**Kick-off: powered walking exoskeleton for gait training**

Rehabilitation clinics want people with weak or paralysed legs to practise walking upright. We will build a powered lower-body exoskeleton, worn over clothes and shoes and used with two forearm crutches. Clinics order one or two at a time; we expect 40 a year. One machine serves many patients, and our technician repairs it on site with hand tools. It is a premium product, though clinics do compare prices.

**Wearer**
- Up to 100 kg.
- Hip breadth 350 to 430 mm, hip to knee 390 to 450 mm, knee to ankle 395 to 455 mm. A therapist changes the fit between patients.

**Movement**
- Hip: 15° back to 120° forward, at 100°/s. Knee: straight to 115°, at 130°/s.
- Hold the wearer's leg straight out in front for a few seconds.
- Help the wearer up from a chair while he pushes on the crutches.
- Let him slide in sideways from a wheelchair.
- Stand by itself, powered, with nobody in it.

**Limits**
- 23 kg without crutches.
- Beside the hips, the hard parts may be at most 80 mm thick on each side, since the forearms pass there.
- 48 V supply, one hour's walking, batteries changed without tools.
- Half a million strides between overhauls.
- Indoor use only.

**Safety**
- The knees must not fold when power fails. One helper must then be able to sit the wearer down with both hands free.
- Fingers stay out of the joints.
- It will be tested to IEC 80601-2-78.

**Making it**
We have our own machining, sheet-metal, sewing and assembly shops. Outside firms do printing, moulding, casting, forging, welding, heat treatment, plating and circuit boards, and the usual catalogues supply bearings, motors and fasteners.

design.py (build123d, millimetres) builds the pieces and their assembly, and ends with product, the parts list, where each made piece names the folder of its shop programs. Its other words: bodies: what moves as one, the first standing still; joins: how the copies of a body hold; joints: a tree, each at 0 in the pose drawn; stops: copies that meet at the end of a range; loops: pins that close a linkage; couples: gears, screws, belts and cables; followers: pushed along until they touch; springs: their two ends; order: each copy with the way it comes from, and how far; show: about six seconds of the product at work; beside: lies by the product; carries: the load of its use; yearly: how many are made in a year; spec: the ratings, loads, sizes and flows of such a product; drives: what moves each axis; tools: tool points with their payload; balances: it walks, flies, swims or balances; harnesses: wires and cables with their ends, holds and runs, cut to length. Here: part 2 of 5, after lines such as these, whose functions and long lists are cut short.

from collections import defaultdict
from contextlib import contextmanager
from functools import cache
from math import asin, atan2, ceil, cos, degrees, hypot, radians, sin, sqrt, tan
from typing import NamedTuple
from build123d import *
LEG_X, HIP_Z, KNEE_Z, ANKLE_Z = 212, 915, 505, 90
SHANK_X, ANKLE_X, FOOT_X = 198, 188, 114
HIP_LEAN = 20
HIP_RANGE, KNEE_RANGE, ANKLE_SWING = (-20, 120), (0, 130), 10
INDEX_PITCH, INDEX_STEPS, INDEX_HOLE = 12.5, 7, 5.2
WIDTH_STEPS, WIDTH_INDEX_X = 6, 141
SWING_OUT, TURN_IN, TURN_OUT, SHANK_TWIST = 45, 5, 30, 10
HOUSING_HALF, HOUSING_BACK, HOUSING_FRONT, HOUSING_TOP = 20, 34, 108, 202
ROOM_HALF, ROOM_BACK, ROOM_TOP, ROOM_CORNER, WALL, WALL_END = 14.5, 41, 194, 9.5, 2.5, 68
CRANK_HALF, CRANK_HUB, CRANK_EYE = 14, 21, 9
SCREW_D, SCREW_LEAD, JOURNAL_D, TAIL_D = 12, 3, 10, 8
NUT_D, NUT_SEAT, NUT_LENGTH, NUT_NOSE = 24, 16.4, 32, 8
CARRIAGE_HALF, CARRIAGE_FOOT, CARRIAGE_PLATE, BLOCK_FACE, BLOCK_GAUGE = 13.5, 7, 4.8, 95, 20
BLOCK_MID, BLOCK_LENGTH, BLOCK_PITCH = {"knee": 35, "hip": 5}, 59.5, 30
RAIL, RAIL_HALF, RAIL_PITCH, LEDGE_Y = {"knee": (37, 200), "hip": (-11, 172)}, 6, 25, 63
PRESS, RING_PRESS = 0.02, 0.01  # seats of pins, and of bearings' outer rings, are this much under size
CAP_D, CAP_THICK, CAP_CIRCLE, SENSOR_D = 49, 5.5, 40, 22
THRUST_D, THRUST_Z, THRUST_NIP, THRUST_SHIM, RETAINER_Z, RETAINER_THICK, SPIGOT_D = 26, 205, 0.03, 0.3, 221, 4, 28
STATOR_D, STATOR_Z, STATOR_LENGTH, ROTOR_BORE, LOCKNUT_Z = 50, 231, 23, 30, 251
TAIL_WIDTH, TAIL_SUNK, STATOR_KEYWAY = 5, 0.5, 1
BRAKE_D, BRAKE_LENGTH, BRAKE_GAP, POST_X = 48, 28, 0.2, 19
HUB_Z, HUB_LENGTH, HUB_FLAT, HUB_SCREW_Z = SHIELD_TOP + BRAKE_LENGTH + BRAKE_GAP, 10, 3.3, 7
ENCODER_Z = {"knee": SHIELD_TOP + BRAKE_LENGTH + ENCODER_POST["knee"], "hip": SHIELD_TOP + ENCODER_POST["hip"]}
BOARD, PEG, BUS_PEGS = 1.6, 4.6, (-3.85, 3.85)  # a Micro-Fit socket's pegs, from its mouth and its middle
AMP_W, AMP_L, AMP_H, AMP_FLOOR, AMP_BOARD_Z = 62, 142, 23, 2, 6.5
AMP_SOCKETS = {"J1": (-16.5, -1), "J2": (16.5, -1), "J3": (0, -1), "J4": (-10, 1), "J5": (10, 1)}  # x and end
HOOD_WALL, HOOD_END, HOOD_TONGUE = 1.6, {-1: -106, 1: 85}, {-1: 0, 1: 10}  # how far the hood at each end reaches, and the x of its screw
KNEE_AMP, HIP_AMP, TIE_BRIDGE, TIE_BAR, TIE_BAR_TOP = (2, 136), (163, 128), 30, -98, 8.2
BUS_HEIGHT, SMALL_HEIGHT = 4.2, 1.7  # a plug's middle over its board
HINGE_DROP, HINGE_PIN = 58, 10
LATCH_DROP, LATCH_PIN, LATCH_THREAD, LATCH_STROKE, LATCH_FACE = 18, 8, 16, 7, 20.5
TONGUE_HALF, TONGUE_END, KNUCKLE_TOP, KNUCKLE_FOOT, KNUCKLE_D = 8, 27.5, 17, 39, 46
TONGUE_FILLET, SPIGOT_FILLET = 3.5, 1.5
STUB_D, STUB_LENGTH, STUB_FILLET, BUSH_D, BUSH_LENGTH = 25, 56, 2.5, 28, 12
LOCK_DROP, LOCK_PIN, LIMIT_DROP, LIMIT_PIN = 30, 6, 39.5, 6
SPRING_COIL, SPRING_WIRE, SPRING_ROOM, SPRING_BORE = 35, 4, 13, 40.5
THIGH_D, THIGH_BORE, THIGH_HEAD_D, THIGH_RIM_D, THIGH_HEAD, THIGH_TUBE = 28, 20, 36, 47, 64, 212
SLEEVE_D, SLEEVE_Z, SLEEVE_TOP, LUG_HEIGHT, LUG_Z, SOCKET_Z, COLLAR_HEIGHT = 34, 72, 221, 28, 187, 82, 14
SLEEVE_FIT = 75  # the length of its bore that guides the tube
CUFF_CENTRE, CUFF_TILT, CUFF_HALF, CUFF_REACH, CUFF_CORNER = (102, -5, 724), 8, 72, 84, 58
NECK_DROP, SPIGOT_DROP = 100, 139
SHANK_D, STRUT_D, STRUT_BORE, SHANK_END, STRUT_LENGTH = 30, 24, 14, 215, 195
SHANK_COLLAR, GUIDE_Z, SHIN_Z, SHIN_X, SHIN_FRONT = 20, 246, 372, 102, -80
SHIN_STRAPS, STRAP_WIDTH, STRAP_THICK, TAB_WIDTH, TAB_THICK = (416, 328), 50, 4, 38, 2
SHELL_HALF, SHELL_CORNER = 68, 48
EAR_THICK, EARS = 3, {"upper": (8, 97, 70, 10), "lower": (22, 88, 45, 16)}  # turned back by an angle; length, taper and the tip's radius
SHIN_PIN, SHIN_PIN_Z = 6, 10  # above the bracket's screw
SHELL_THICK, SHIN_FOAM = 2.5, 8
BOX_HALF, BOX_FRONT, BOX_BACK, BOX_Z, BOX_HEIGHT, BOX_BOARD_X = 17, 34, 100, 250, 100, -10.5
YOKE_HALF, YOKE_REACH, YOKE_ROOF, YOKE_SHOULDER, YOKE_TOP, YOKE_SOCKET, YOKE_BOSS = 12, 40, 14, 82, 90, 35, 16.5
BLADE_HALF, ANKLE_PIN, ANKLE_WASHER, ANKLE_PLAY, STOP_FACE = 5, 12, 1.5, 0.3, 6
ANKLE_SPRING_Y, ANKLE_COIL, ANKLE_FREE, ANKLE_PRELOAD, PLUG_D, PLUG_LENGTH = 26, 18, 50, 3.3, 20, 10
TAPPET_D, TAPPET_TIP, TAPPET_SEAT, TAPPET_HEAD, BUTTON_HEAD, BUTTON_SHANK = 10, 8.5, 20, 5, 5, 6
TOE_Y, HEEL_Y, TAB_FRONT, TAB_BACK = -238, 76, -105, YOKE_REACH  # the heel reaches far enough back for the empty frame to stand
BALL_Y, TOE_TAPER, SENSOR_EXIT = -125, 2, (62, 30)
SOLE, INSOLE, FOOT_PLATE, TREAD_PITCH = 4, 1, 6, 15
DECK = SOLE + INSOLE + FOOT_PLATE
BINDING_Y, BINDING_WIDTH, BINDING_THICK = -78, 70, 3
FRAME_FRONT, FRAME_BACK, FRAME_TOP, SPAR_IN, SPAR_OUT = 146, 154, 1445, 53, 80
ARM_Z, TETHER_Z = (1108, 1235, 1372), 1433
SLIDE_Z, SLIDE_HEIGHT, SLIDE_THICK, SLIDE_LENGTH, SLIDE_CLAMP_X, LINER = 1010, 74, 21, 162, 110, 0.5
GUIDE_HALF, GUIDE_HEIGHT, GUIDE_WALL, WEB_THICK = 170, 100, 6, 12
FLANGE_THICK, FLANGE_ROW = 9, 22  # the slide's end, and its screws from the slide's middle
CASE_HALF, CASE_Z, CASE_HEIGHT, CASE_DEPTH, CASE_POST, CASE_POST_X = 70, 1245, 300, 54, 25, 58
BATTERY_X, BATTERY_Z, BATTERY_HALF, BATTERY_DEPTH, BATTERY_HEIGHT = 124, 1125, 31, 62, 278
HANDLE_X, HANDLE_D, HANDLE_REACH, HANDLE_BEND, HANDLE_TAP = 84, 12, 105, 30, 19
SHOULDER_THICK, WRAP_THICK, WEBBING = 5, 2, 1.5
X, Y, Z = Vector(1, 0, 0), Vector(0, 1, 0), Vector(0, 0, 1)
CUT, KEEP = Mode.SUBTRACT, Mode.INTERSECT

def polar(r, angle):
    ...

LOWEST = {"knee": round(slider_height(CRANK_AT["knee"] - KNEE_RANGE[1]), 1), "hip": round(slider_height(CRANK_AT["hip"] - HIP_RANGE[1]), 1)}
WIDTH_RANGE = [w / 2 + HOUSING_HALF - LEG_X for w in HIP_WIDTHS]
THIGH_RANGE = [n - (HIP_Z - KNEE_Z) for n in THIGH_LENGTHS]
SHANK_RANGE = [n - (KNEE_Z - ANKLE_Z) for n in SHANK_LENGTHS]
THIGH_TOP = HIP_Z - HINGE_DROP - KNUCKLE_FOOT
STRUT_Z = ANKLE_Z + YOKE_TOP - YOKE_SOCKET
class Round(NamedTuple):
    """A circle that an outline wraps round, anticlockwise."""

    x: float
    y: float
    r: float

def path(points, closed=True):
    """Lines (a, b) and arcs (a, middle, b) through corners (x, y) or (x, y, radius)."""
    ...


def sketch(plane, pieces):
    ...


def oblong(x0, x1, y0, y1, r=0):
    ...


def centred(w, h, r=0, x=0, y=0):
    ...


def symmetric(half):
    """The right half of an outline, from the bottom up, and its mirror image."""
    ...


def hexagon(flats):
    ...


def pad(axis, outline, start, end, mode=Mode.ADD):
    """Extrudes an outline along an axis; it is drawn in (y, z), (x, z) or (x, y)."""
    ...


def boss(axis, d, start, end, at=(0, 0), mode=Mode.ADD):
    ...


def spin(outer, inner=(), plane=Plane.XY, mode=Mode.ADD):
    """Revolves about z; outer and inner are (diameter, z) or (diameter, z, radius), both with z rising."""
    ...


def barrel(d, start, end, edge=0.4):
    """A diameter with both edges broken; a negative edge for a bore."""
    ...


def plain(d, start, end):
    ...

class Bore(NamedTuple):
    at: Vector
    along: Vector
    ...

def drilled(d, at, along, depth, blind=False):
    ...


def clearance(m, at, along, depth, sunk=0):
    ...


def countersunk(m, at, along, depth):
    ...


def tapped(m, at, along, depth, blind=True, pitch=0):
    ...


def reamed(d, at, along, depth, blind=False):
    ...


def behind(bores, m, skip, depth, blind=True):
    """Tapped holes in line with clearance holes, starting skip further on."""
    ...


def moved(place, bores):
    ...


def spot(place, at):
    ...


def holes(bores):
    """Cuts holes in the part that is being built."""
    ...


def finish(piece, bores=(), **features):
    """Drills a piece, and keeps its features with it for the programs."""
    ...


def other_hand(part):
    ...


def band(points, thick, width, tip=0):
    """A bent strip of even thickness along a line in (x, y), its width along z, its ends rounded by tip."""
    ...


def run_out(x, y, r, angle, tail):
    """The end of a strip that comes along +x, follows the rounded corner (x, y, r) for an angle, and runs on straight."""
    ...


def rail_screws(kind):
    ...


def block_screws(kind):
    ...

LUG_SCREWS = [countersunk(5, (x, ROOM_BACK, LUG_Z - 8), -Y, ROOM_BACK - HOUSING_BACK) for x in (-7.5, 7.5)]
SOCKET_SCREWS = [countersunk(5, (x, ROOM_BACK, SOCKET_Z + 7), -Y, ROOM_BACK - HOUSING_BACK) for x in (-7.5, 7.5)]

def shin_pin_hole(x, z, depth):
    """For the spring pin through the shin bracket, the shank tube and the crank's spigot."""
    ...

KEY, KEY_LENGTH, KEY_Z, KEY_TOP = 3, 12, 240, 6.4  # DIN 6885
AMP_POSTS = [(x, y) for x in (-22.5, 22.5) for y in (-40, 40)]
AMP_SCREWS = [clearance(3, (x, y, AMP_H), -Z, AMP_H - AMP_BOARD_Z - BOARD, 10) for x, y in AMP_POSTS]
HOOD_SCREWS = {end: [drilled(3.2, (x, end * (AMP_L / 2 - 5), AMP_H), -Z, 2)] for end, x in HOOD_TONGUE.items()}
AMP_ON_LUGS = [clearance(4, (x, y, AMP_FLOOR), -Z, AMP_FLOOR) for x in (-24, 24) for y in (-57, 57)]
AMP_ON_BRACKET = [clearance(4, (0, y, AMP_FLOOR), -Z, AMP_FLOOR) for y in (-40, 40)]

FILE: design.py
def make_amplifier_base():
    with BuildPart() as piece:
        pad("z", centred(AMP_W, AMP_L, 7), 0, AMP_FLOOR)
        for post in AMP_POSTS:
            boss("z", 7, AMP_FLOOR, AMP_BOARD_Z, post)
        return finish(piece, [tapped(3, (x, y, AMP_BOARD_Z), -Z, AMP_BOARD_Z, False) for x, y in AMP_POSTS] + AMP_ON_LUGS + AMP_ON_BRACKET)


def make_amplifier_cover():
    wall, deck = 2, AMP_BOARD_Z + BOARD
    roof = lambda t: symmetric([(AMP_W / 2 - t, AMP_FLOOR), (AMP_W / 2 - t, 16 - t / 2, 3), (20 - t / 2, AMP_H - t, 3)])
    with BuildPart() as room:
        pad("y", roof(wall), wall - AMP_L / 2, AMP_L / 2 - wall)
        pad("z", centred(AMP_W - 2 * wall, AMP_L - 2 * wall, 5), 0, AMP_H, KEEP)
        for post in AMP_POSTS:
            boss("z", 7, deck, AMP_H, post, CUT)
            boss("z", 9.5, deck + 2.5, AMP_H, post, CUT)
        for end, x in HOOD_TONGUE.items():
            pad("z", centred(12, 22, 4, x, end * AMP_L / 2), deck + 6.5, AMP_H, CUT)
    root, tip = 7 - AMP_L / 2, TIE_BAR - 2.5
    with BuildPart() as apron:  # two tapered cheeks guard the plugs and carry the bar that the cables are tied to
        pad("z", symmetric([(26, tip, 6), (AMP_W / 2, root)]), AMP_FLOOR + 1, 14)
        pad("z", symmetric([(23.5, TIE_BAR + 2.5, 3), (AMP_W / 2 - 3.2, root)]), 0, AMP_H, CUT)
        pad("z", symmetric([(25, TIE_BAR + 5), (28, -AMP_L / 2)]), AMP_FLOOR + 1, AMP_FLOOR + 1 + HOOD_WALL)
        pad("x", [(tip, 0), (root, 0), (root, 14), (root - 10, 14), (TIE_BAR + 4, TIE_BAR_TOP), (tip, TIE_BAR_TOP)], -AMP_W, AMP_W, KEEP)
    with BuildPart() as piece:
        pad("y", roof(0), -AMP_L / 2, AMP_L / 2)
        pad("z", centred(AMP_W, AMP_L, 7), 0, AMP_H, KEEP)
        add(room.part, mode=CUT)
        for ref, (x, end) in AMP_SOCKETS.items():
            for wide, high in {"J3": [(11, 6)], "J4": [(15, 10.5)], "J5": [(16, 6)]}.get(ref, [(18, 8.6), (11, 10.5)]):
                pad("y", oblong(x - wide / 2, x + wide / 2, 0, deck + high), end * (AMP_L / 2 - 4), end * AMP_L / 2, CUT)
        pad("y", oblong(-5, 5, AMP_H - 1, AMP_H + 3.5, 0.9), TIE_BRIDGE - 5, TIE_BRIDGE + 5)
        pad("x", oblong(TIE_BRIDGE - 2.2, TIE_BRIDGE + 2.2, AMP_H, AMP_H + 1.7), -6, 6, CUT)
        add(apron.part)
        for end, x in HOOD_TONGUE.items():
            pad("z", centred(8.6, 18.6, 3, x, end * AMP_L / 2), AMP_H - 2, AMP_H, CUT)
        return finish(piece, AMP_SCREWS + [drilled(2.2, s.at - Z * 2, -Z, 7) for (s,) in HOOD_SCREWS.values()])


def hood_section(y, half, foot, top, inset=0):
    outline = symmetric([(half - inset, foot - inset), (half - inset, top - 4 - inset / 2, 3), (half - 6 - inset / 2, top - inset, 3)])
    return sketch(Plane.XZ.offset(-y), path(outline))


def hood_tongue(end):
    pad("z", centred(8, 14, 2.7, HOOD_TONGUE[end], end * (AMP_L / 2 - 2)), AMP_H - 2, AMP_H)


def make_plug_hood():
    """Shuts the bus plugs, their cores and their ties in, so that only jacketed cable comes out.."""
    root, tip = -AMP_L / 2 - 0.3, HOOD_END[-1]
    with BuildPart() as piece:
        loft([hood_section(root, 32, AMP_FLOOR + 1, AMP_H), hood_section(tip, 30.5, AMP_FLOOR + 1, AMP_H)])
        loft([hood_section(root, 32, AMP_FLOOR + 1, AMP_H, HOOD_WALL), hood_section(tip + HOOD_WALL, 30.5, AMP_FLOOR + 1, AMP_H, HOOD_WALL)], mode=CUT)
        for ref, wide, middle in (("J1", 11, BUS_HEIGHT), ("J2", 11, BUS_HEIGHT), ("J3", 7, SMALL_HEIGHT)):
            x = AMP_SOCKETS[ref][0]
            pad("y", [Round(x, z, wide / 2) for z in (0, AMP_BOARD_Z + BOARD + middle)], tip, tip + 3, CUT)
        hood_tongue(-1)
        return finish(piece, HOOD_SCREWS[-1])


def make_lead_hood():
    """Covers the motor's and the encoder's plug.."""
    root, tip = AMP_L / 2 + 0.3, HOOD_END[1]
    with BuildPart() as piece:
        for inset, mode in ((0, Mode.ADD), (HOOD_WALL, CUT)):
            loft([hood_section(root, 22, AMP_BOARD_Z, AMP_H, inset), hood_section(tip, 21, AMP_BOARD_Z, AMP_H, inset)], mode=mode)
        hood_tongue(1)
        return finish(piece, HOOD_SCREWS[1])


def pegs(places, d=3):
    for place in places:
        boss("z", d, 0, BOARD, place, CUT)


def make_amplifier_board():
    with BuildPart() as piece:
        pad("z", centred(AMP_W - 8, AMP_L - 6, 2.5), 0, BOARD)
        pegs([(AMP_SOCKETS[ref][0] + x, PEG + 3 - AMP_L / 2) for ref in ("J1", "J2") for x in BUS_PEGS])
        return finish(piece, [drilled(3.2, (x, y, 0), Z, BOARD) for x, y in AMP_POSTS])


# Bought parts of the drive


def ball_screw(kind):
    end = ENCODER_Z[kind] - 5
    with BuildPart() as piece:
        spin([*plain(SCREW_D, round(LOWEST[kind]) + 7, THRUST_Z - 2.5), *plain(14.5, THRUST_Z - 2.5, THRUST_Z), *plain(JOURNAL_D - 0.01, THRUST_Z, LOCKNUT_Z + 6),
              *plain(TAIL_D - 0.01, LOCKNUT_Z + 6, end - 0.5), (TAIL_D - 1, end)])  # g6: everything on it slides on and off by hand
        pad("x", centred(KEY - 0.02, KEY_LENGTH, KEY / 2 - 0.01, 0, KEY_Z), KEY_TOP - 0.2 - KEY, 6, CUT)
        if kind == "knee":
            pad("z", oblong(HUB_FLAT, 5, -4, 4), HUB_Z, end, CUT)  # flat for the brake's hub, which stops on its end at the air gap
    return piece.part


def make_knee_ball_screw():
    return ball_screw("knee")


def make_hip_ball_screw():
    return ball_screw("hip")


def make_ball_nut():
    with BuildPart() as piece:
        spin([*plain(20, -NUT_NOSE, 0), *plain(NUT_D, 0, NUT_LENGTH)], plain(SCREW_D + 0.1, -NUT_NOSE, NUT_LENGTH))
    return piece.part


def guide_rail(kind):
    with BuildPart() as piece:
        pad("z", symmetric([(RAIL_HALF, -8), (RAIL_HALF, -6.5), (4.8, -5.5), (RAIL_HALF, -4.5), (RAIL_HALF, 0)]), *RAIL[kind])
        for screw in rail_screws(kind):
            boss("y", 4, -8, 0, (0, screw.at.Z), CUT)
    return piece.part


def make_knee_rail():
    return guide_rail("knee")


def make_hip_rail():
    return guide_rail("hip")


def guide_block(kind):
    face, ends = BLOCK_FACE - HOUSING_FRONT, [BLOCK_MID[kind] + way * BLOCK_LENGTH / 2 for way in (-1, 1)]
    with BuildPart() as piece:
        pad("z", oblong(-CARRIAGE_HALF, CARRIAGE_HALF, face, -3), *ends)
        pad("z", symmetric([(6.04, -8.04), (6.04, -6.48), (4.86, -5.5), (6.04, -4.52), (6.04, 0)]), *ends, CUT)
        for screw in block_screws(kind):
            boss("y", 3, face, face + 4, (screw.at.X, screw.at.Z), CUT)
    return piece.part


def make_stator():
    with BuildPart() as piece:
        spin(barrel(STATOR_D - 0.05, 0, STATOR_LENGTH, 0.3), plain(36.6, 0, STATOR_LENGTH))
        pad("z", oblong(-5, 5, -21, -18.5), -5.5, 0)  # where the phase leads come out
        pad("z", oblong(-2.05, 2.05, -STATOR_D, STATOR_KEYWAY - STATOR_D / 2), 0, STATOR_LENGTH, CUT)
    return piece.part


def make_locknut():
    with BuildPart() as piece:
        spin(barrel(18, 0, 5), plain(JOURNAL_D, 0, 5))
        with PolarLocations(9, 4):
            Box(4, 3, 12, mode=CUT)
    return piece.part


def make_key():
    with BuildPart() as piece:
        pad("x", centred(KEY, KEY_LENGTH, KEY / 2), -KEY, 0)
    return piece.part


BRAKE_SCREWS = [clearance(3, (*polar(POST_X, a), BRAKE_LENGTH), -Z, BRAKE_LENGTH, 4) for a in (45, 225)]
POSTS = [polar(POST_X, a) for a in (135, 315)]


def make_brake_magnet():
    with BuildPart() as piece:
        spin(barrel(BRAKE_D, 0, BRAKE_LENGTH), plain(13, 0, BRAKE_LENGTH))
        for post in POSTS:
            boss("z", 3, BRAKE_LENGTH - 8, BRAKE_LENGTH, post, CUT)
        holes(BRAKE_SCREWS)
    return piece.part


def make_brake_hub():
    with BuildPart() as bore:
        spin(barrel(TAIL_D + 0.01, 0, HUB_LENGTH, -0.3))
        pad("z", oblong(HUB_FLAT + 0.01, 5, -4, 4), 0, HUB_LENGTH, CUT)
    with BuildPart() as piece:
        spin([*plain(30, 0, 4), *plain(16, 4, HUB_LENGTH)])
        add(bore.part, mode=CUT)
        boss("x", 3, 0, 8, (0, HUB_SCREW_Z), CUT)
    return piece.part


def make_angle_sensor():
    with BuildPart() as piece:
        spin([*plain(SENSOR_D - 0.1, -1.8, 0), *plain(26, 0, 3.5), (24, 4.5)])
        boss("z", 7, 4, 4.5, mode=CUT)
    return piece.part


# ---------------------------------------------------------------- thigh

LIMIT_MIDDLE = (TURN_OUT - TURN_IN) / 2


def knuckle(way):
    """Fork of the swing-out hinge, with the stub that the thigh turns on. Its square inner corner stops the leg upright;
    swung out, the long bevel of both cheeks lies flat on the crank's shoulder."""
    foot, end, floor, out = -KNUCKLE_FOOT, -KNUCKLE_FOOT - STUB_LENGTH, -TONGUE_END - 1, KNUCKLE_D / 2 + 1
    outer = [(STUB_D - 1.6, end), (STUB_D - 0.02, end + 0.8), (STUB_D - 0.02, foot, STUB_FILLET), (KNUCKLE_D - 1, foot), (KNUCKLE_D, foot + 0.5), (KNUCKLE_D, KNUCKLE_TOP)]
    bevel = KNUCKLE_TOP * tan(radians(SWING_OUT / 2))
    limit = STUB_D * sin(radians((TURN_IN + TURN_OUT) / 2) + asin(LIMIT_PIN / STUB_D))
    cheek = [(out, end), (out, KNUCKLE_TOP - (out - bevel) * tan(radians(SWING_OUT))), (bevel, KNUCKLE_TOP, KNUCKLE_TOP), (-CRANK_HALF, KNUCKLE_TOP), (-CRANK_HALF, floor), (-out, floor), (-out, end)]
    sunk = KNUCKLE_TOP - TONGUE_FILLET - 0.5
    ridge = sunk * tan(radians(SWING_OUT / 2))
    rebate = [(-out, sunk), (ridge, sunk), (out, sunk - (out - ridge) * tan(radians(SWING_OUT))), (out, 30), (-out, 30)]
    with BuildPart() as piece:
        spin(outer)
        pad("y", [(way * x, *rest) for x, *rest in cheek][::way], -out, out, KEEP)
        pad("x", oblong(-TONGUE_HALF - 0.1, TONGUE_HALF + 0.1, floor, 30), -out, out, CUT)
        pad("y", [(way * x, z) for x, z in rebate][::way], -TONGUE_HALF - 0.1 - TONGUE_FILLET, TONGUE_HALF + 0.1 + TONGUE_FILLET, CUT)  # clears the tongue's fillets
        pad("x", oblong(LATCH_FACE, out, floor, 30), -out, out, CUT)  # the latch's seat
        pad("x", centred(limit, LIMIT_PIN + 0.4, LIMIT_PIN / 2, 0, foot - LIMIT_DROP), -out, out, CUT)  # the cross pin in this slot limits and retains the thigh
        pins = [reamed(HINGE_PIN - PRESS, (0, LATCH_FACE, 0), -Y, LATCH_FACE + KNUCKLE_D / 2), reamed(LOCK_PIN, (STUB_D / 2, 0, foot - LOCK_DROP), -X, STUB_D)]
        latch = tapped(LATCH_THREAD, (0, LATCH_FACE, -LATCH_DROP), -Y, LATCH_FACE - TONGUE_HALF, False, pitch=1.5)
        leg = drilled(SPRING_WIRE + 0.2, (SPRING_COIL / 2, 0, floor), -Z, KNUCKLE_FOOT + floor)
        return finish(piece, [*pins, latch, leg], outer=outer)


def make_left_knuckle():
    return knuckle(1)


def make_right_knuckle():
    return knuckle(-1)


def thigh_tube(way):
    end, first, floor = -THIGH_TUBE, KNEE_Z + LUG_Z - THIGH_TOP - THIGH_RANGE[0], -STUB_LENGTH - 0.5
    outer = [(THIGH_D - 1.6, end), (THIGH_D - 0.04, end + 0.8), (THIGH_D - 0.04, -THIGH_HEAD, 4), (THIGH_HEAD_D, 4 - THIGH_HEAD), (THIGH_HEAD_D, -20), (THIGH_RIM_D, -14.5), (THIGH_RIM_D, -1.5), (THIGH_RIM_D - 1, -1)]
    inner = [(THIGH_BORE, end), (THIGH_BORE, floor), (BUSH_D, floor), (BUSH_D, -SPRING_ROOM - 0.5), (BUSH_D + 1, -SPRING_ROOM), (SPRING_BORE, -SPRING_ROOM), (SPRING_BORE, -1)]
    travel, notch = INDEX_PITCH * (INDEX_STEPS - 1), SPRING_WIRE / 2 + 0.2
    with BuildPart() as piece:
        spin(outer, inner)
        pad("x", centred(4.1, travel + 4.1, 2.05, 0, first - travel / 2), 8, THIGH_D, CUT)  # guide slot
        pad("y", symmetric([(notch, 0.2 - SPRING_ROOM, notch), (notch, 0)]), 16, THIGH_RIM_D, CUT)  # the spring's leg
        index = [drilled(INDEX_HOLE, (0, THIGH_D / 2, first - k * INDEX_PITCH), -Y, 5) for k in range(INDEX_STEPS)]
        across = Vector(*polar(1, -way * LIMIT_MIDDLE))
        pins = [reamed(LIMIT_PIN - PRESS, across * THIGH_HEAD_D / 2 - Z * LIMIT_DROP, -across, THIGH_HEAD_D), reamed(LOCK_PIN, (THIGH_HEAD_D / 2, 0, -LOCK_DROP), -X, THIGH_HEAD_D)]
        return finish(piece, index + pins, outer=outer, inner=inner)


def make_left_thigh_tube():
    return thigh_tube(1)


def make_right_thigh_tube():
    return thigh_tube(-1)


def make_thigh_sleeve():
    outer, relief = barrel(SLEEVE_D - 0.06, SLEEVE_Z, SLEEVE_TOP, 0.5), SLEEVE_TOP - SLEEVE_FIT
    inner = [*plain(THIGH_D + 1, SLEEVE_Z, relief - 1), (THIGH_D, relief), (THIGH_D, SLEEVE_TOP - 0.5), (THIGH_D + 1, SLEEVE_TOP)]
    with BuildPart() as piece:
        spin(outer, inner)
        pad("y", symmetric([(1.6, SLEEVE_TOP - 22, 1.6), (1.6, SLEEVE_TOP)]), -SLEEVE_D, -12, CUT)  # clamp slit
        return finish(piece, [drilled(INDEX_HOLE, (0, -SLEEVE_D / 2, LUG_Z), Y, 4.5), tapped(4, (-SLEEVE_D / 2, 0, LUG_Z), X, 4, False)], outer=outer, inner=inner)


GUIDE_SCREW = [countersunk(4, (-HOUSING_HALF, 0, LUG_Z), X, 4.5)]
LUG_BACK = 28
CUFF_PLATE = 7
CUFF_BRACKET_SCREWS = [countersunk(4, (HOUSING_HALF + CUFF_PLATE, y, KNEE_AMP[1] + z), -X, CUFF_PLATE) for y, z in ((KNEE_AMP[0] + 24, 57), (17.3, 61.5), (17.3, 44))]


def make_thigh_lug():
    top = LUG_Z + LUG_HEIGHT / 2
    with BuildPart() as piece:
        pad("z", symmetric([(9, -LUG_BACK, 4), (HOUSING_HALF, -11, 12), (HOUSING_HALF, HOUSING_BACK)]), top - LUG_HEIGHT, top)
        sides = [tapped(4, (way * HOUSING_HALF, s.at.Y, s.at.Z), -X * way, 8.5) for way in (1, -1) for s in CUFF_BRACKET_SCREWS]
        plunger = tapped(10, (0, -LUG_BACK, LUG_Z), Y, 12, False, pitch=1)
        return finish(piece, [reamed(SLEEVE_D, (0, 0, top), -Z, LUG_HEIGHT), plunger, *sides, *GUIDE_SCREW, *behind(LUG_SCREWS, 5, ROOM_BACK - HOUSING_BACK, 11)])


def make_thigh_socket():
    top = SOCKET_Z + LUG_HEIGHT / 2
    with BuildPart() as piece:
        pad("z", symmetric([(HOUSING_HALF, -HOUSING_HALF, HOUSING_HALF), (HOUSING_HALF, HOUSING_BACK)]), top - LUG_HEIGHT, top)
        boss("z", THIGH_D, top - LUG_HEIGHT, top, mode=CUT)
        sides = [tapped(4, (way * HOUSING_HALF, KNEE_AMP[0] + 24, KNEE_AMP[1] - 57), -X * way, 7.5) for way in (1, -1)]
        return finish(piece, [reamed(SLEEVE_D, (0, 0, top), -Z, top - SLEEVE_Z, True), *sides, *behind(SOCKET_SCREWS, 5, ROOM_BACK - HOUSING_BACK, 11)])


def collar_screw(bore):
    return [clearance(5, (14, bore / 2 + 6, 0), -X, 12.4)._replace(seat=(11, 3))]


def collar(bore, height, nose=0):
    """A slit collar, its ears toward +y; the nose takes an index plunger."""
    r, ear = bore / 2 + 4, bore / 2 + 12
    front = [(-8, -nose, 3), (8, -nose, 3)] if nose else []
    with BuildPart() as piece:
        pad("z", [*front, Round(0, 0, r), (11, r - 1, 4), (11, ear, 2), (-11, ear, 2), (-11, r - 1, 4), *[Round(0, 0, r)][: len(front)]], -height / 2, height / 2)
        pad("z", oblong(-1.6, 1.6, 0, ear), -height, height, CUT)
        plunger = [tapped(10, (0, -nose, 0), Y, nose - bore / 2 + 1.2, False, pitch=1)] if nose else []
        return finish(piece, [reamed(bore, (0, 0, height / 2), -Z, height), *collar_screw(bore), tapped(5, (-11, bore / 2 + 6, 0), X, 9.4, False), *plunger])


def make_thigh_collar():
    return collar(SLEEVE_D, COLLAR_HEIGHT)


KNEE = Pos(LEG_X, 0, KNEE_Z) * Rot(0, 0, 180)
CUFF = Pos(*CUFF_CENTRE) * Rot(0, -CUFF_TILT, 0)
BAND_THICK, BAND_WRAP = 6, 30
BAND_FACE = CUFF_HALF + STRAP_THICK / 2 + BAND_THICK
BAND_SCREWS = [countersunk(4, (BAND_FACE - BAND_THICK, y, 0), X, BAND_THICK) for y in (-16, -2, 12)]


@cache
def make_left_cuff_bracket():
    low, high = (spot(KNEE.inverse() * CUFF, (BAND_FACE, 0, z)) for z in (-23.5, 18))
    top, face = LUG_Z + LUG_HEIGHT / 2, HOUSING_HALF + CUFF_PLATE
    with BuildPart() as piece:
        pad("y", [(HOUSING_HALF, top - LUG_HEIGHT), (face, top - LUG_HEIGHT), (face, low.Z, 10), (high.X, high.Z, 3), (HOUSING_HALF + 1, high.Z, 3), (HOUSING_HALF + 1, top + 3, 10), (HOUSING_HALF, top)], -14, 32)
        return finish(piece, CUFF_BRACKET_SCREWS + behind(moved(KNEE.inverse() * CUFF, BAND_SCREWS), 4, BAND_THICK, 11.5, False))


def make_right_cuff_bracket():
    return other_hand(make_left_cuff_bracket())


def make_thigh_band():
    """Its free end curls round the inside of the thigh."""
    x, y, r = (n + (STRAP_THICK + BAND_THICK) / 2 for n in (CUFF_HALF, CUFF_REACH, CUFF_CORNER))
    with BuildPart() as piece:
        strip = band([(x, -25), (x, y, r), *[(-u, -v, *rest) for u, v, *rest in run_out(x, -y, r, BAND_WRAP, 9)]], BAND_THICK, 42, 8)
        return finish(piece, BAND_SCREWS, **strip)


def make_strap_keeper():
    """A webbing loop, sewn to the thigh strap, that goes round the band.."""
    inside, outside = -(STRAP_THICK + WEBBING) / 2, (STRAP_THICK + WEBBING) / 2 + BAND_THICK
    with BuildPart() as piece:
        strip = band([(0.3, inside), *symmetric([(STRAP_WIDTH / 2 + 3, inside, 3), (STRAP_WIDTH / 2 + 3, outside, 6)]), (-0.3, inside)], WEBBING, 25)
        return finish(piece, **strip)


def make_thigh_strap():
    """Faced with loop pile. One end is a tongue that slides 120 inside the other: for thighs of 430 to 660 round."""
    x, y, r = CUFF_HALF, CUFF_REACH, CUFF_CORNER
    tongue = [(-x, STRAP_THICK - y, r), (x - STRAP_THICK - 0.1, STRAP_THICK - y, r - STRAP_THICK), (x - STRAP_THICK - 0.1, -3)]
    with BuildPart() as piece:
        strip = band([(0, -y - 0.1), (x, -y - 0.1, r), (x, y, r), (-x, y, r), *tongue], STRAP_THICK, STRAP_WIDTH)
        return finish(piece, **strip)


def make_thigh_tab():
    """Hook tape, sewn to the strap's outer end: it pulls the strap tight, and holds anywhere on the pile."""
    x, y, r = (n + (STRAP_THICK + TAB_THICK) / 2 for n in (CUFF_HALF, CUFF_REACH, CUFF_CORNER))
    with BuildPart() as piece:
        strip = band([(-x, 2), Round(r - x, r - y + STRAP_THICK, r), (-2, -y - 0.1, 6), *run_out(x, -y - 0.1, r, 50, 12)], TAB_THICK, TAB_WIDTH, 8)
        return finish(piece, **strip)


def make_thrust_washer():
    with BuildPart() as piece:
        spin(plain(KNUCKLE_D, 0, 1), plain(SPRING_BORE - 1, 0, 1))
        return finish(piece)


def make_centring_spring():
    low = 0.4 - SPRING_ROOM
    with BuildPart() as piece:
        spin(barrel(SPRING_COIL + SPRING_WIRE, low, -1.5, 1), barrel(SPRING_COIL - SPRING_WIRE, low, -1.5, -1))
        boss("z", SPRING_WIRE - 0.02, -4, 7, (SPRING_COIL / 2, 0))
        boss("y", SPRING_WIRE, SPRING_COIL / 2, THIGH_RIM_D / 2 - 0.5, (0, low + SPRING_WIRE / 2 + 0.05))
    return piece.part


def make_lock_pin():
    with BuildPart() as piece:
        spin([(LOCK_PIN - 1.5, -THIGH_HEAD_D - 7), (LOCK_PIN - 0.05, -THIGH_HEAD_D - 6), (LOCK_PIN - 0.05, 0), (10, 0), (10, 3), (8, 5), (8, 10), (15, 13), (15, 16), (6, 16), (6, 19)])
    return piece.part


LATCH_NOSE = LATCH_FACE - TONGUE_HALF - 0.5


def make_hinge_latch_body():
    with BuildPart() as piece:
        boss("z", LATCH_THREAD, -LATCH_NOSE, 0)
        pad("z", hexagon(17), 0, 6)
        boss("z", LATCH_PIN + 0.02, -LATCH_NOSE, 6, mode=CUT)
    return piece.part


def make_hinge_latch_pin():
    """Its handle stands out sideways, clear of a seat. Swung out, it rides on the tongue, and snaps home as the leg comes back.."""
    tip = -LATCH_NOSE - LATCH_STROKE
    with BuildPart() as piece:
        spin([(LATCH_PIN - 1, tip), (LATCH_PIN - 0.04, tip + 0.5), (LATCH_PIN - 0.04, 6)])
        pad("z", [Round(0, 0, 8), Round(32, 0, 5)], 6, 13)
    return piece.part


def make_plunger_body(head=8):
    with BuildPart() as piece:
        boss("z", 10, -9, 0)
        pad("z", hexagon(12), 0, head)
        boss("z", 5.06, -9, head, mode=CUT)
    return piece.part


def make_ring_plunger_pin():
    """Its pull ring folds flat against the collar.."""
    with BuildPart() as piece:
        spin([(4.2, -17.5), (5, -17), (5, 7)])
        with Locations((9, 0, 5)):
            Torus(9, 1)
    return piece.part


def make_plunger_pin():
    with BuildPart() as piece:
        spin([(4.2, -17.5), (5, -17), (5, 8), (11, 8), (11, 11), (18, 15), (18, 19), (14, 21)])
    return piece.part


def make_clamp_lever():
    with BuildPart() as piece:
        spin([*plain(5, -21, 0), (10, 0), (10, 3), (13, 4), (13, 12), (10, 14)])
        pad("y", [(2, 6), (42, 13, 2), (42, 18, 2), (2, 13)], -3.5, 3.5)
    return piece.part


# ---------------------------------------------------------------- shank

SHANK_NOSE = 26.5
PLUNGER_Z = SHANK_END + SHANK_COLLAR / 2
SHIN_SCREW = [clearance(5, (0, 19, 0), -Y, 5.5)]


def make_shank_tube():
    top = KNEE_Z - NECK_DROP
    outer, inner = barrel(SHANK_D - 0.06, SHANK_END, top, 0.5), [(STRUT_D + 1, SHANK_END), (STRUT_D, SHANK_END + 0.5), (STRUT_D, top - SPIGOT_FILLET), (STRUT_D + 2 * SPIGOT_FILLET, top)]
    with BuildPart() as piece:
        spin(outer, inner)
        pad("x", symmetric([(1.6, SHANK_END), (1.6, SHANK_END + 23, 1.6)]), -SHANK_D, -10, CUT)  # clamp slit
        bores = [drilled(INDEX_HOLE, (SHANK_D / 2, 0, PLUNGER_Z), -X, 4), tapped(4, (-SHANK_D / 2, 0, GUIDE_Z), X, 3.5, False), clearance(5, (0, SHANK_D / 2, SHIN_Z), -Y, SHANK_D)]
        return finish(piece, [*bores, shin_pin_hole(-SHANK_D / 2, SHIN_Z, SHANK_D)], outer=outer, inner=inner)


def make_shank_strut():
    """Slot and notches lie at its sides, where the walking moment makes no stress."""
    outer, inner = barrel(STRUT_D - 0.04, 0, STRUT_LENGTH, 0.8), plain(STRUT_BORE, 0, STRUT_LENGTH)
    first, travel = PLUNGER_Z - STRUT_Z + SHANK_RANGE[0], INDEX_PITCH * (INDEX_STEPS - 1)
    across = lambda pin: STRUT_D * sin(radians(SHANK_TWIST) + asin(pin / STRUT_D))
    with BuildPart() as piece:
        spin(outer, inner)
        pad("x", centred(across(4), travel + 4.1, 2, 0, first + GUIDE_Z - PLUNGER_Z + travel / 2), -STRUT_D, -5, CUT)  # guide slot
        for k in range(INDEX_STEPS):
            pad("x", centred(across(5) + 0.6, INDEX_HOLE, 2.5, 0, first + k * INDEX_PITCH), STRUT_D / 2 - 3.5, STRUT_D, CUT)
        return finish(piece, [drilled(5.5, (STRUT_D / 2, 0, YOKE_SOCKET / 2), -X, STRUT_D)], outer=outer, inner=inner)


def make_shank_collar():
    return collar(SHANK_D, SHANK_COLLAR, SHANK_NOSE)

MOUNT_THICK, BAR_THICK, BAR_TAPER, STANDOFF_D, STANDOFF_LENGTH, MOUNT_WASHER = 6, 9, 10, 7.1, 6, 1.2
BAR_Y = SHIN_FRONT - MOUNT_THICK
BAR_SCREWS = [countersunk(4, (SHIN_X - SHANK_X + x, BAR_Y - BAR_THICK, 0), Y, BAR_THICK) for x in (-8, 8)]
SHELL_SCREWS = [clearance(4, (0, BAR_Y, z), Y, MOUNT_THICK) for z in (-23, 23)]
STRAP_FRONT, CALF_Y = BAR_Y - 3.5 - STRAP_THICK / 2, 66  # the shin straps lie over the mount's screws


def make_shin_bracket():
    end, front = SHIN_X - SHANK_X - 22, BAR_Y - BAR_THICK
    with BuildPart() as piece:
        pad("z", [(end, front, 3), (-35, front, 55), (16, -32, 50), (19.5, 19, 12), (-19, 19, 12), (-19, -13, 10), (-8, -36, 14), (-42, BAR_Y, 44), (end, BAR_Y)], -17, 17)
        taper = [(-100, 7), (-72, 7), (10 / tan(radians(BAR_TAPER)) - 72, 17), (25, 17)]
        pad("x", [(p[0], -p[1], *p[2:]) for p in taper] + taper[::-1], -130, 30, KEEP)
        pins = [shin_pin_hole(-19, z, 38) for z in (0, -2 * SHIN_PIN_Z)]  # turned over, it serves the other leg
        return finish(piece, [reamed(SHANK_D, (0, 0, 17), -Z, 34), *SHIN_SCREW, *BAR_SCREWS, *pins])


def make_shin_mount():
    with BuildPart() as piece:
        pad("y", centred(30, 74, 4), BAR_Y, SHIN_FRONT)
        over_standoffs = [s._replace(at=s.at + Y * MOUNT_THICK, along=-Y, seat=(STANDOFF_D + 0.4, STANDOFF_LENGTH - SHELL_THICK + 0.1)) for s in SHELL_SCREWS]
        return finish(piece, over_standoffs + [tapped(4, (x, BAR_Y, 0), Y, MOUNT_THICK, False) for x in (-8, 8)])


def shin_curve(inset, end):
    half, r = SHELL_HALF - inset, SHELL_CORNER - inset
    return [(-half, end), (-half, SHIN_FRONT + inset, r), (half, SHIN_FRONT + inset, r), (half, end)]


def make_shin_shell():
    with BuildPart() as piece:
        strip = band(shin_curve(SHELL_THICK / 2, -18), SHELL_THICK, 134, 12)
        return finish(piece, [drilled(STANDOFF_D, (0, SHIN_FRONT, s.at.Z), Y, SHELL_THICK) for s in SHELL_SCREWS], **strip)


def make_shin_liner():
    with BuildPart() as piece:
        strip = band(shin_curve(SHELL_THICK + SHIN_FOAM / 2, -12), SHIN_FOAM, 162, 16)
        return finish(piece, **strip)


def over_shin(layer):
    """The way of a strap from the shell's inner side over the mount."""
    r = STRAP_THICK / 2 + layer * (STRAP_THICK + 0.1)
    return [Round(SHELL_CORNER - SHELL_HALF, SHIN_FRONT + SHELL_CORNER, SHELL_CORNER + r), Round(-9, STRAP_FRONT + STRAP_THICK / 2 + 6, 6 + r)]


def make_shin_strap():
    """Goes round the shell and the calf. Its ends overlap by about 140 on hook and loop."""
    side, lap = SHELL_HALF + STRAP_THICK / 2, STRAP_THICK + 0.1
    outward = [bend._replace(x=-bend.x) for bend in over_shin(0)[::-1]]
    line = [(-side, -26), *over_shin(0), *outward, (side, CALF_Y, 55), (-side - lap, CALF_Y, 55), *over_shin(1), (28, STRAP_FRONT - lap)]
    with BuildPart() as piece:
        strip = band(line, STRAP_THICK, STRAP_WIDTH)
        return finish(piece, **strip)


def strap_ear(angle, length, taper, tip):
    """The stiffened end of a shin strap, by which it is pulled tight and peeled off. It stands out past the shank."""
    root = Vector(40, STRAP_FRONT - STRAP_THICK - 0.1 - (STRAP_THICK + EAR_THICK) / 2)
    along = Vector(*polar(1, angle))
    end, half = root + along * length, STRAP_WIDTH / 2
    with BuildPart() as piece:
        strip = band([(-8, root.Y), (root.X, root.Y, 50), (end.X, end.Y)], EAR_THICK, STRAP_WIDTH)
        scrap = [(-taper, -half), Round(-tip, 0, tip), (-taper, half), (-taper, half + 1), (1, half + 1), (1, -half - 1), (-taper, -half - 1)]
        extrude(sketch(Plane(end - along * 0.1, along, along.cross(Z)), path(scrap)), EAR_THICK, both=True, mode=CUT)
        return finish(piece, **strip, point=(taper, tip))


def make_shin_ear():
    return strap_ear(*EARS["upper"])


def make_shin_tab():
    return strap_ear(*EARS["lower"])


SADDLE_Z = 30
BOX_MIDDLE = (BOX_FRONT + BOX_BACK) / 2
BOX_SOCKET_Y, BOX_TIE = 76, 64
RELEASE_X, WELL_D, WELL_DEPTH = -5, 14, 6
BOX_POSTS = [(BOX_MIDDLE + 24, z) for z in (-41, 41)]
BOX_SCREWS = [Bore(Vector(BOX_HALF, y, z), -X, 3.2, BOX_HALF - BOX_BOARD_X - BOARD, seat=(6.5, BOX_HALF - BOX_BOARD_X - BOARD - 2)) for y, z in BOX_POSTS]
SADDLE_SCREWS = [drilled(3.2, (5, y, SADDLE_Z), -X, 5) for y in (-21, 26)]
BOX_HOOD_SCREW = [drilled(3.2, (9, 0, 2), -Z, 2)]


def shank_box(way):
    """One half of the box for the shank's board."""
    half, wall = BOX_HEIGHT / 2, 2
    with BuildPart() as well:  # the release button lies 4 below its rim, where only a fingertip gets to it
        spin([(WELL_D + 6, 0), (WELL_D + 4, WELL_DEPTH)], plain(WELL_D, 0, WELL_DEPTH), Plane((RELEASE_X, BOX_BACK, 0), z_dir=Y))
        split(bisect_by=Plane.YZ, keep=Keep.TOP if way > 0 else Keep.BOTTOM)
    with BuildPart() as piece:
        pad("x", oblong(BOX_FRONT, BOX_BACK, -half, half, 6), 0, way * BOX_HALF)
        chamfer(piece.faces().sort_by(Axis.X)[-1 if way > 0 else 0].edges(), 1.2)
        boss("z", SHANK_D + 6, SADDLE_Z - 10, SADDLE_Z + 10)
        pad("x", oblong(-26, BOX_FRONT, SADDLE_Z - 10, SADDLE_Z + 10), -9, 5)
        pad("x", oblong(-30, BOX_FRONT, -half, half), way * 0.4, -way * 30, CUT)
        boss("z", SHANK_D - 0.06, 0, half, mode=CUT)
        pad("x", oblong(BOX_FRONT + wall, BOX_BACK - wall, wall - half, half - wall, 4), 0, way * (BOX_HALF - wall), CUT)
        add(well.part)
        for post in BOX_POSTS:
            boss("x", 9, BOX_BOARD_X + BOARD * (way > 0), way * (BOX_HALF - 1), post)
        if way > 0:
            pilots = [drilled(2.2, (BOX_HOOD_SCREW[0].at.X, BOX_SOCKET_Y, end * half), -Z * end, 8) for end in (1, -1)]
            for end in (1, -1):
                pad("x", centred(8, 8, 0, BOX_SOCKET_Y, end * (half - 4)), 5, BOX_HALF - 1.5)
            return finish(piece, BOX_SCREWS + SADDLE_SCREWS + pilots)
        pad("x", oblong(BOX_FRONT + 1, BOX_FRONT + 5, -30, 30), 1 - BOX_HALF, BOX_BOARD_X)  # ledge under the board
        for end in (1, -1):
            pad("z", oblong(BOX_BOARD_X + 0.5, 1, BOX_SOCKET_Y - 8, BOX_SOCKET_Y + 8), end * (half - 3), end * half, CUT)  # sockets
            tongue = symmetric([(2.5, half - 1.5), (2.5, BOX_TIE + 2.5), (4.5, BOX_TIE + 2.5), (4.5, BOX_TIE + 5)])  # the cable is tied to it
            pad("x", [(BOX_SOCKET_Y + y, end * z) for y, z in tongue][::end], BOX_BOARD_X - 2.5, BOX_BOARD_X + 0.5)
        pad("y", oblong(BOX_BOARD_X + 1, 1, -4, 4), BOX_BACK - 3, BOX_BACK, CUT)  # release button
        pilots = [drilled(2.2, (BOX_BOARD_X, *post), -X, BOX_HALF + BOX_BOARD_X) for post in BOX_POSTS] + [drilled(2.2, (0, s.at.Y, SADDLE_Z), -X, 9) for s in SADDLE_SCREWS]
        return finish(piece, pilots)


def make_shank_box():
    return shank_box(-1)


def make_shank_box_lid():
    return shank_box(1)


def make_shank_hood():
    """Covers a plug on the shank box, and its tie. The cable goes in by a slit, which the box's tongue shuts.."""
    height, cable = BOX_TIE - BOX_HEIGHT / 2 + 7.5, BOX_BOARD_X + BOARD + SMALL_HEIGHT
    with BuildPart() as piece:
        pad("z", oblong(-BOX_HALF, 5, -11.5, 11.5, 4), 0, height)
        fillet(piece.faces().sort_by(Axis.Z)[-1].edges(), 2)
        pad("z", oblong(0, 14, -4.5, 4.5, 3), 0, 2)
        pad("z", oblong(HOOD_WALL - BOX_HALF, 5 - HOOD_WALL, HOOD_WALL - 11.5, 11.5 - HOOD_WALL, 4 - HOOD_WALL), 0, height - HOOD_WALL, CUT)
        pad("z", [Round(x, 0, 3) for x in (-2 * BOX_HALF, cable)], 0, height, CUT)
        return finish(piece, BOX_HOOD_SCREW)


def make_shank_board():
    with BuildPart() as piece:
        pad("z", centred(BOX_BACK - BOX_FRONT - 6, BOX_HEIGHT - 6, 3), 0, BOARD)
        pegs([(-24.1, -14.7), (-24.1, 13.3), (-1.9, 0)], 2.6)  # the cell's holder
        return finish(piece, [drilled(3.2, (y - BOX_MIDDLE, z, 0), Z, BOARD) for y, z in BOX_POSTS])


# ---------------------------------------------------------------- ankle and foot

YOKE_SCREW = [clearance(5, (SHANK_X - ANKLE_X + YOKE_BOSS, 0, YOKE_TOP - YOKE_SOCKET / 2), -X, 6)._replace(seat=(10, 1.9))]


def make_ankle_yoke():
    """Holds a preloaded spring on each side of the pin; the roof of its fork is the ankle's stop."""
    out, r = SHANK_X - ANKLE_X, YOKE_BOSS
    with BuildPart() as piece:
        pad("x", [Round(0, 0, 15), (YOKE_REACH, 2, 8), (YOKE_REACH, YOKE_SHOULDER), (-YOKE_REACH, YOKE_SHOULDER), (-YOKE_REACH, 2, 8)], -YOKE_HALF, YOKE_HALF)
        for way in (1, -1):
            waist = [(ANKLE_SPRING_Y, YOKE_HALF + 1), (ANKLE_SPRING_Y, YOKE_HALF), (YOKE_REACH, YOKE_HALF, 11), (YOKE_REACH, -YOKE_HALF, 11), (ANKLE_SPRING_Y, -YOKE_HALF), (ANKLE_SPRING_Y, -YOKE_HALF - 1), (50, -YOKE_HALF - 1), (50, YOKE_HALF + 1)]
            pad("z", [(way * x, way * y, *rest) for y, x, *rest in waist], TAPPET_SEAT, YOKE_SHOULDER, CUT)
        blend = lambda way: [(0, way * (r + 8)), (YOKE_HALF, way * (r + 8)), (YOKE_HALF, way * (r + 1.5), 9.5)]
        pad("z", [*blend(-1), Round(out, 0, r), *blend(1)[::-1]], YOKE_TOP - YOKE_SOCKET - 5, YOKE_SHOULDER)
        boss("z", 2 * r - 1, YOKE_SHOULDER, YOKE_TOP, (out, 0))
        pad("x", oblong(-50, 50, -20, YOKE_ROOF), -BLADE_HALF - ANKLE_WASHER - ANKLE_PLAY / 2, BLADE_HALF + ANKLE_WASHER + ANKLE_PLAY / 2, CUT)
        pad("x", oblong(-13, 13, YOKE_ROOF + 7, YOKE_TOP - YOKE_SOCKET - 5, 9.5), -YOKE_HALF, YOKE_HALF - 4, CUT)
        barrels = []
        for y in (-ANKLE_SPRING_Y, ANKLE_SPRING_Y):
            plug = tapped(PLUG_D, (0, y, YOKE_SHOULDER), -Z, PLUG_LENGTH + 3, pitch=1.5)
            barrels += [plug, reamed(TAPPET_D + 0.02, plug.at, -Z, YOKE_SHOULDER - YOKE_ROOF)._replace(sink=0, seat=(plug.core[0], YOKE_SHOULDER - TAPPET_SEAT))]
        cross = tapped(5, (-YOKE_HALF, 0, YOKE_SCREW[0].at.Z), X, 11, False)
        return finish(piece, [reamed(ANKLE_PIN - PRESS, (-YOKE_HALF, 0, 0), X, 2 * YOKE_HALF), reamed(STRUT_D, (out, 0, YOKE_TOP), -Z, YOKE_SOCKET, True), *barrels, *YOKE_SCREW, cross])


TAB_X = ANKLE_X + BLADE_HALF + 2 - FOOT_X
PLATE_UNDER = SOLE + INSOLE
FOOT_TIE = -18  # hole for the sensor lead's tie
TAB_ROWS = [[countersunk(5, (ANKLE_X - FOOT_X + x, y, PLATE_UNDER), Z, FOOT_PLATE) for y in (-94, -42, 10)] for x in (-16, 0)]  # under flange and blade
BINDING_HOLES = [(x, BINDING_Y + y) for x in (-24, 20) for y in (-18, 18)]
HEEL_SCREWS = [countersunk(3, (x, HEEL_Y - 13, PLATE_UNDER), Z, FOOT_PLATE) for x in (-30, 14)]


@cache
def make_left_foot_bracket():
    """A horn outside each spring lies flat on the yoke's roof at the end of the ankle's swing."""
    base, seat, hub = DECK - ANKLE_Z, TAPPET_TIP - BUTTON_HEAD, YOKE_ROOF - 1
    stop = lambda y: (y, (YOKE_ROOF - y * sin(radians(ANKLE_SWING))) / cos(radians(ANKLE_SWING)))
    horn = [stop(YOKE_REACH), stop(YOKE_REACH - STOP_FACE), (YOKE_REACH - STOP_FACE - 0.3, seat, 3.1), (hub + 2, seat, 4)]
    top = [*horn, Round(0, 0, hub), *symmetric(horn)[len(horn) :]]
    with BuildPart() as piece:
        pad("x", [(TAB_FRONT, base), (TAB_BACK, base), *top, (TAB_FRONT, -32, 10)], -BLADE_HALF, BLADE_HALF)
        pad("x", oblong(TAB_FRONT, SENSOR_EXIT[1] - 9, base, base + 8), -22, 0)
        pad("x", [(TAB_FRONT + 7, base + 16, 6), (TAB_BACK - 8, base + 16, 6), (TAB_BACK - 8, -17, 6), (-26, -17, 6), (-44, -4, 6), (TAB_FRONT + 7, -37, 6)], -BLADE_HALF, BLADE_HALF - 3, CUT)
        flange, blade = (moved(Pos(FOOT_X - ANKLE_X, 0, -ANKLE_Z), row) for row in TAB_ROWS)
        screws = behind(flange, 5, FOOT_PLATE, 8, False) + behind(blade, 5, FOOT_PLATE, 9.6)
        buttons = [reamed(BUTTON_SHANK - PRESS, (0, y, seat), -Z, 8, True) for y in (-ANKLE_SPRING_Y, ANKLE_SPRING_Y)]
        return finish(piece, [reamed(ANKLE_PIN + 2, (-BLADE_HALF, 0, 0), X, 2 * BLADE_HALF), drilled(4, (-BLADE_HALF, TAB_BACK - 4.5, FOOT_TIE), X, 2 * BLADE_HALF), *screws, *buttons])


def make_right_foot_bracket():
    return other_hand(make_left_foot_bracket())


def make_tappet():
    with BuildPart() as piece:
        spin([(TAPPET_D - 0.6, TAPPET_TIP), (TAPPET_D - 0.02, TAPPET_TIP + 0.3), (TAPPET_D - 0.02, TAPPET_SEAT), *plain(16, TAPPET_SEAT, TAPPET_SEAT + TAPPET_HEAD)])
    return piece.part


def make_rest_button():
    with BuildPart() as piece:
        spin([(BUTTON_SHANK - 0.6, -7), *plain(BUTTON_SHANK + 0.01, -6.7, 0), *plain(2 * BLADE_HALF - 0.4, 0, BUTTON_HEAD + 1)])
        with Locations((0, 0, BUTTON_HEAD - 20)):
            Sphere(20, mode=KEEP)
    return piece.part


def make_spring_plug():
    with BuildPart() as piece:
        spin(barrel(PLUG_D, 0, PLUG_LENGTH, 0.8))
        pad("z", hexagon(10), 4, PLUG_LENGTH, CUT)
    return piece.part


FOOT_OUTLINE = [Round(0, TOE_Y + 36, 36), (52, -160, 90), (52, TAB_FRONT, 16), (TAB_X, TAB_FRONT, 2), (TAB_X, TAB_BACK, 2), (42, TAB_BACK, 10), Round(-8, HEEL_Y - 47, 47), (-44, -48, 70), (-66, -125, 80)]


@cache
def make_left_foot_plate():
    """The forefoot is a cantilever, and thins toward the toe."""
    with BuildPart() as piece:
        pad("z", FOOT_OUTLINE, PLATE_UNDER, DECK)
        pad("x", [(TOE_Y - 1, DECK - (BALL_Y - TOE_Y + 1) * tan(radians(TOE_TAPER))), (BALL_Y, DECK), (TOE_Y - 1, DECK)], -TAB_X, TAB_X, CUT)
        for x0, x1 in ((-38, -10), (10, 44)):
            pad("z", oblong(x0, x1, -50, -10, 9.5), PLATE_UNDER, DECK - 2.5, CUT)
        pad("z", centred(11, 11, 3.2, *SENSOR_EXIT), PLATE_UNDER, DECK, CUT)  # shelters the sensor's lead block
        return finish(piece, TAB_ROWS[0] + TAB_ROWS[1] + HEEL_SCREWS + [drilled(6.1, (x, y, PLATE_UNDER), Z, FOOT_PLATE)._replace(seat=(10.5, 1)) for x, y in BINDING_HOLES])


def make_right_foot_plate():
    return other_hand(make_left_foot_plate())


def make_sole():
    rim = sketch(Plane.XY, path(FOOT_OUTLINE))
    with BuildPart() as piece:
        pad("z", FOOT_OUTLINE, -SOLE / 2, SOLE / 2)
        for y in range(TOE_Y + TREAD_PITCH + 5, TAB_BACK - TREAD_PITCH, TREAD_PITCH):  # tread
            row = (rim & Edge.make_line((-100, y), (100, y))).bounding_box()
            for x in (row.min.X - 6, row.max.X + 6):
                pad("z", centred(30, 4, 2, x, y), -SOLE, SOLE, CUT)
        return finish(piece)


def sensor_outline(grow):
    """Toe and heel pads on one film, whose tail ends under a window in the plate."""
    g, (x, y) = grow, SENSOR_EXIT
    return [(-28 - g, -200 - g, 10), (28 + g, -200 - g, 10), (28 + g, -130 + g, 10), (6 + g, -130 + g, 3), (6 + g, -5 - g, 3), (22 + g, -5 - g, 6), (22 + g, y - 4 - g, 2), (x + 4 + g, y - 4 - g, 2), (x + 4 + g, y + 4 + g, 2),
            (-36 - g, y + 4 + g, 8), (-36 - g, -5 - g, 8), (-6 - g, -5 - g, 3), (-6 - g, -130 + g, 3), (-28 - g, -130 + g, 10)]


def make_sensor_bed():
    with BuildPart() as piece:
        pad("z", FOOT_OUTLINE, -INSOLE / 2, INSOLE / 2)
        pad("z", sensor_outline(1), -INSOLE, INSOLE, CUT)
        return finish(piece)


def foot_sensor(way):
    with BuildPart() as piece:
        pad("z", sensor_outline(0), -INSOLE / 2, INSOLE / 2)
        pad("z", centred(8, 8, 2, *SENSOR_EXIT), 0, way * FOOT_PLATE)
    return piece.part


def make_left_foot_sensor():
    return foot_sensor(1)


def make_right_foot_sensor():
    return foot_sensor(-1)


FLAP_Z = DECK + BINDING_THICK / 2
INNER_FLAP = [(-8, FLAP_Z), (-56, FLAP_Z, 8), (-68, 72, 25), (-22, 120)]
OUTER_FLAP = [(6, FLAP_Z), (42, FLAP_Z, 8), (58, 72, 25), (18, 120)]
BUCKLE_AT, BUCKLE_BASE, LADDER_AT, LADDER_THICK, TOOTH = 38, 4, 30, 2, 4  # along the flaps' top leaves


def flap(line, x, fixing):
    leaf = leaf_plane(line, fixing)
    with BuildPart() as piece:
        strip = band(line, BINDING_THICK, BINDING_WIDTH, 12)
        return finish(piece, [*(drilled(4.5, (x, DECK + BINDING_THICK, z), -Y, BINDING_THICK) for z in (-18, 18)), drilled(4.5, leaf.origin, -leaf.z_dir, BINDING_THICK)], **strip)


def make_inner_flap():
    return flap(INNER_FLAP, BINDING_HOLES[0][0], BUCKLE_AT)


def make_outer_flap():
    return flap(OUTER_FLAP, BINDING_HOLES[-1][0], LADDER_AT)


def on_flap(line, along, lift):
    """A point over a flap's top leaf."""
    a, b = Vector(*line[-2][:2]), Vector(*line[-1])
    way = (b - a).normalized()
    return tuple(a + way * along + Z.cross(way) * lift * (1 if way.X > 0 else -1))[:2]


def leaf_plane(line, along):
    """On the outside of a flap's top leaf: x up the leaf, z away from the shoe."""
    at, up, out = (Vector(*on_flap(line, along + a, BINDING_THICK / 2 + b)) for a, b in ((0, 0), (1, 0), (0, 1)))
    return Plane(at, up - at, out - at)


def make_instep_strap():
    """A toothed ladder strap: its eye is screwed to the outer flap, and its teeth run under the buckle's pawl."""
    lift = BINDING_THICK / 2 + BUCKLE_BASE + LADDER_THICK / 2
    leaf, top = leaf_plane(INNER_FLAP, BUCKLE_AT), BUCKLE_BASE + LADDER_THICK
    with BuildPart() as teeth:
        row = range(-9 * TOOTH, 6 * TOOTH, TOOTH)
        pad("y", [(row.stop, top - 1), (row.stop, top), *(p for x in row[::-1] for p in ((x + TOOTH, top + 1.5), (x, top))), (row.start, top - 1)], -9, 9)
    with BuildPart() as piece:
        band([on_flap(INNER_FLAP, -4, lift), (*on_flap(INNER_FLAP, 82.5, lift), 24), (*on_flap(OUTER_FLAP, 78, lift), 24), on_flap(OUTER_FLAP, LADDER_AT - 12, lift)], LADDER_THICK, 25, 8)
        add(leaf.location * teeth.part)
        spin(plain(14, 0, top + 1), plane=leaf_plane(OUTER_FLAP, LADDER_AT))
        spin(plain(4, 0, top + 1), plane=leaf_plane(OUTER_FLAP, LADDER_AT), mode=CUT)
    return piece.part


def make_ratchet_buckle():
    top = BUCKLE_BASE + LADDER_THICK
    with BuildPart() as piece:
        pad("y", [(-22, 0), (22, 0), (22, 10, 3), (4, 16, 5), (-22, 11, 3)], -15, 15)
        pad("y", oblong(-23, 23, BUCKLE_BASE, 17), -12.7, 12.7, CUT)
        pad("y", [(-28, 13), (0, 9), (0, 14), (-28, 16)], -13, 13)  # lever
        pad("y", [(4, 10), (18, 8.5), (18, 11), (4, 15)], -13, 13)  # pawl
        pad("y", [(2 * TOOTH, top + 0.2), (3 * TOOTH, top + 2), (3 * TOOTH, 10), (2 * TOOTH, 10)], -8, 8)
        boss("z", 4, 0, BUCKLE_BASE, mode=CUT)
    return piece.part


def make_heel_stop():
    centre = (-8, HEEL_Y - 47)
    with BuildPart() as piece:
        boss("z", 92, DECK, DECK + 28, centre)
        boss("z", 85, DECK + 8, DECK + 28, centre, CUT)
        boss("z", 70, DECK, DECK + 8, centre, CUT)
        pad("x", [(HEEL_Y - 28, DECK), (HEEL_Y, DECK), (HEEL_Y, DECK + 28), (HEEL_Y - 16, DECK + 28, 8), (HEEL_Y - 28, DECK + 8)], -60, 60, KEEP)
        for screw in HEEL_SCREWS:
            boss("z", 4, DECK, DECK + 6.5, (screw.at.X, screw.at.Y), CUT)
        return finish(piece)


# ---------------------------------------------------------------- torso

HIP = Pos(LEG_X, 0, HIP_Z) * Rot(-HIP_LEAN, 0, 0)
SLIDE = Pos(LEG_X - HOUSING_HALF, FRAME_BACK + SLIDE_THICK / 2 + LINER + 0.1, SLIDE_Z)
GUIDE = Pos(0, FRAME_BACK, SLIDE_Z)
CASE = Plane((0, FRAME_BACK, CASE_Z), -X, Y).location
BATTERY = Pos(BATTERY_X, FRAME_BACK, BATTERY_Z)
GUIDE_DEPTH = SLIDE_THICK + LINER + 0.1 + GUIDE_WALL
GUIDE_SCREWS = [clearance(5, (x, GUIDE_DEPTH, z), -Y, GUIDE_DEPTH, 5.5) for x in (-155, -59, 59, 155) for z in (-44, 44)]
SLIDE_SCREWS = [countersunk(6, (WEB_THICK, FLANGE_ROW, z), -X, WEB_THICK) for z in (-30, -10, 10, 30)]
SLIDE_DOWELS = (-20, 20)
CLAMP_ROWS = (-20, 20)
WIDTH_PLUNGER = tapped(10, (WIDTH_INDEX_X, SLIDE.position.Y - FRAME_BACK, GUIDE_HEIGHT / 2), -Z, (GUIDE_HEIGHT - SLIDE_HEIGHT) / 2, False, pitch=1)
WIDTH_HOLES = [WIDTH_INDEX_X - SLIDE.position.X - WIDTH_RANGE[1] + k * (WIDTH_RANGE[1] - WIDTH_RANGE[0]) / (WIDTH_STEPS - 1) for k in range(WIDTH_STEPS)]
CASE_SCREWS = [clearance(4, (x, y, 5), -Z, 5) for x in (-CASE_POST_X, CASE_POST_X) for y in (-CASE_HEIGHT / 2 - 7, CASE_HEIGHT / 2 + 7)]
RAIL_SCREWS = [countersunk(4, (0, 5.8, z - BATTERY_Z), -Y, 5.8) for z in ARM_Z[1:]]
DOCK_SCREWS = [clearance(4, (x, 5, ARM_Z[0] - BATTERY_Z), -Y, 5) for x in (-20, 20)]
DOCK_COVER_SCREWS = [drilled(3.2, (x, BATTERY_DEPTH + 5, -3), -Y, 2) for x in (-24, 24)]
HANDLE_SCREWS = [countersunk(6, (HANDLE_X, FRAME_FRONT, z), Y, FRAME_BACK - FRAME_FRONT) for z in ARM_Z[1:]]
STRAP_ANCHORS = [(85, FRAME_TOP - 17), (180, ARM_Z[1] + 3)]
LATCH = Pos(BATTERY_HALF, 1.5, ARM_Z[2] - BATTERY_Z)  # set back, so that only the bolt's bevel can meet the frame
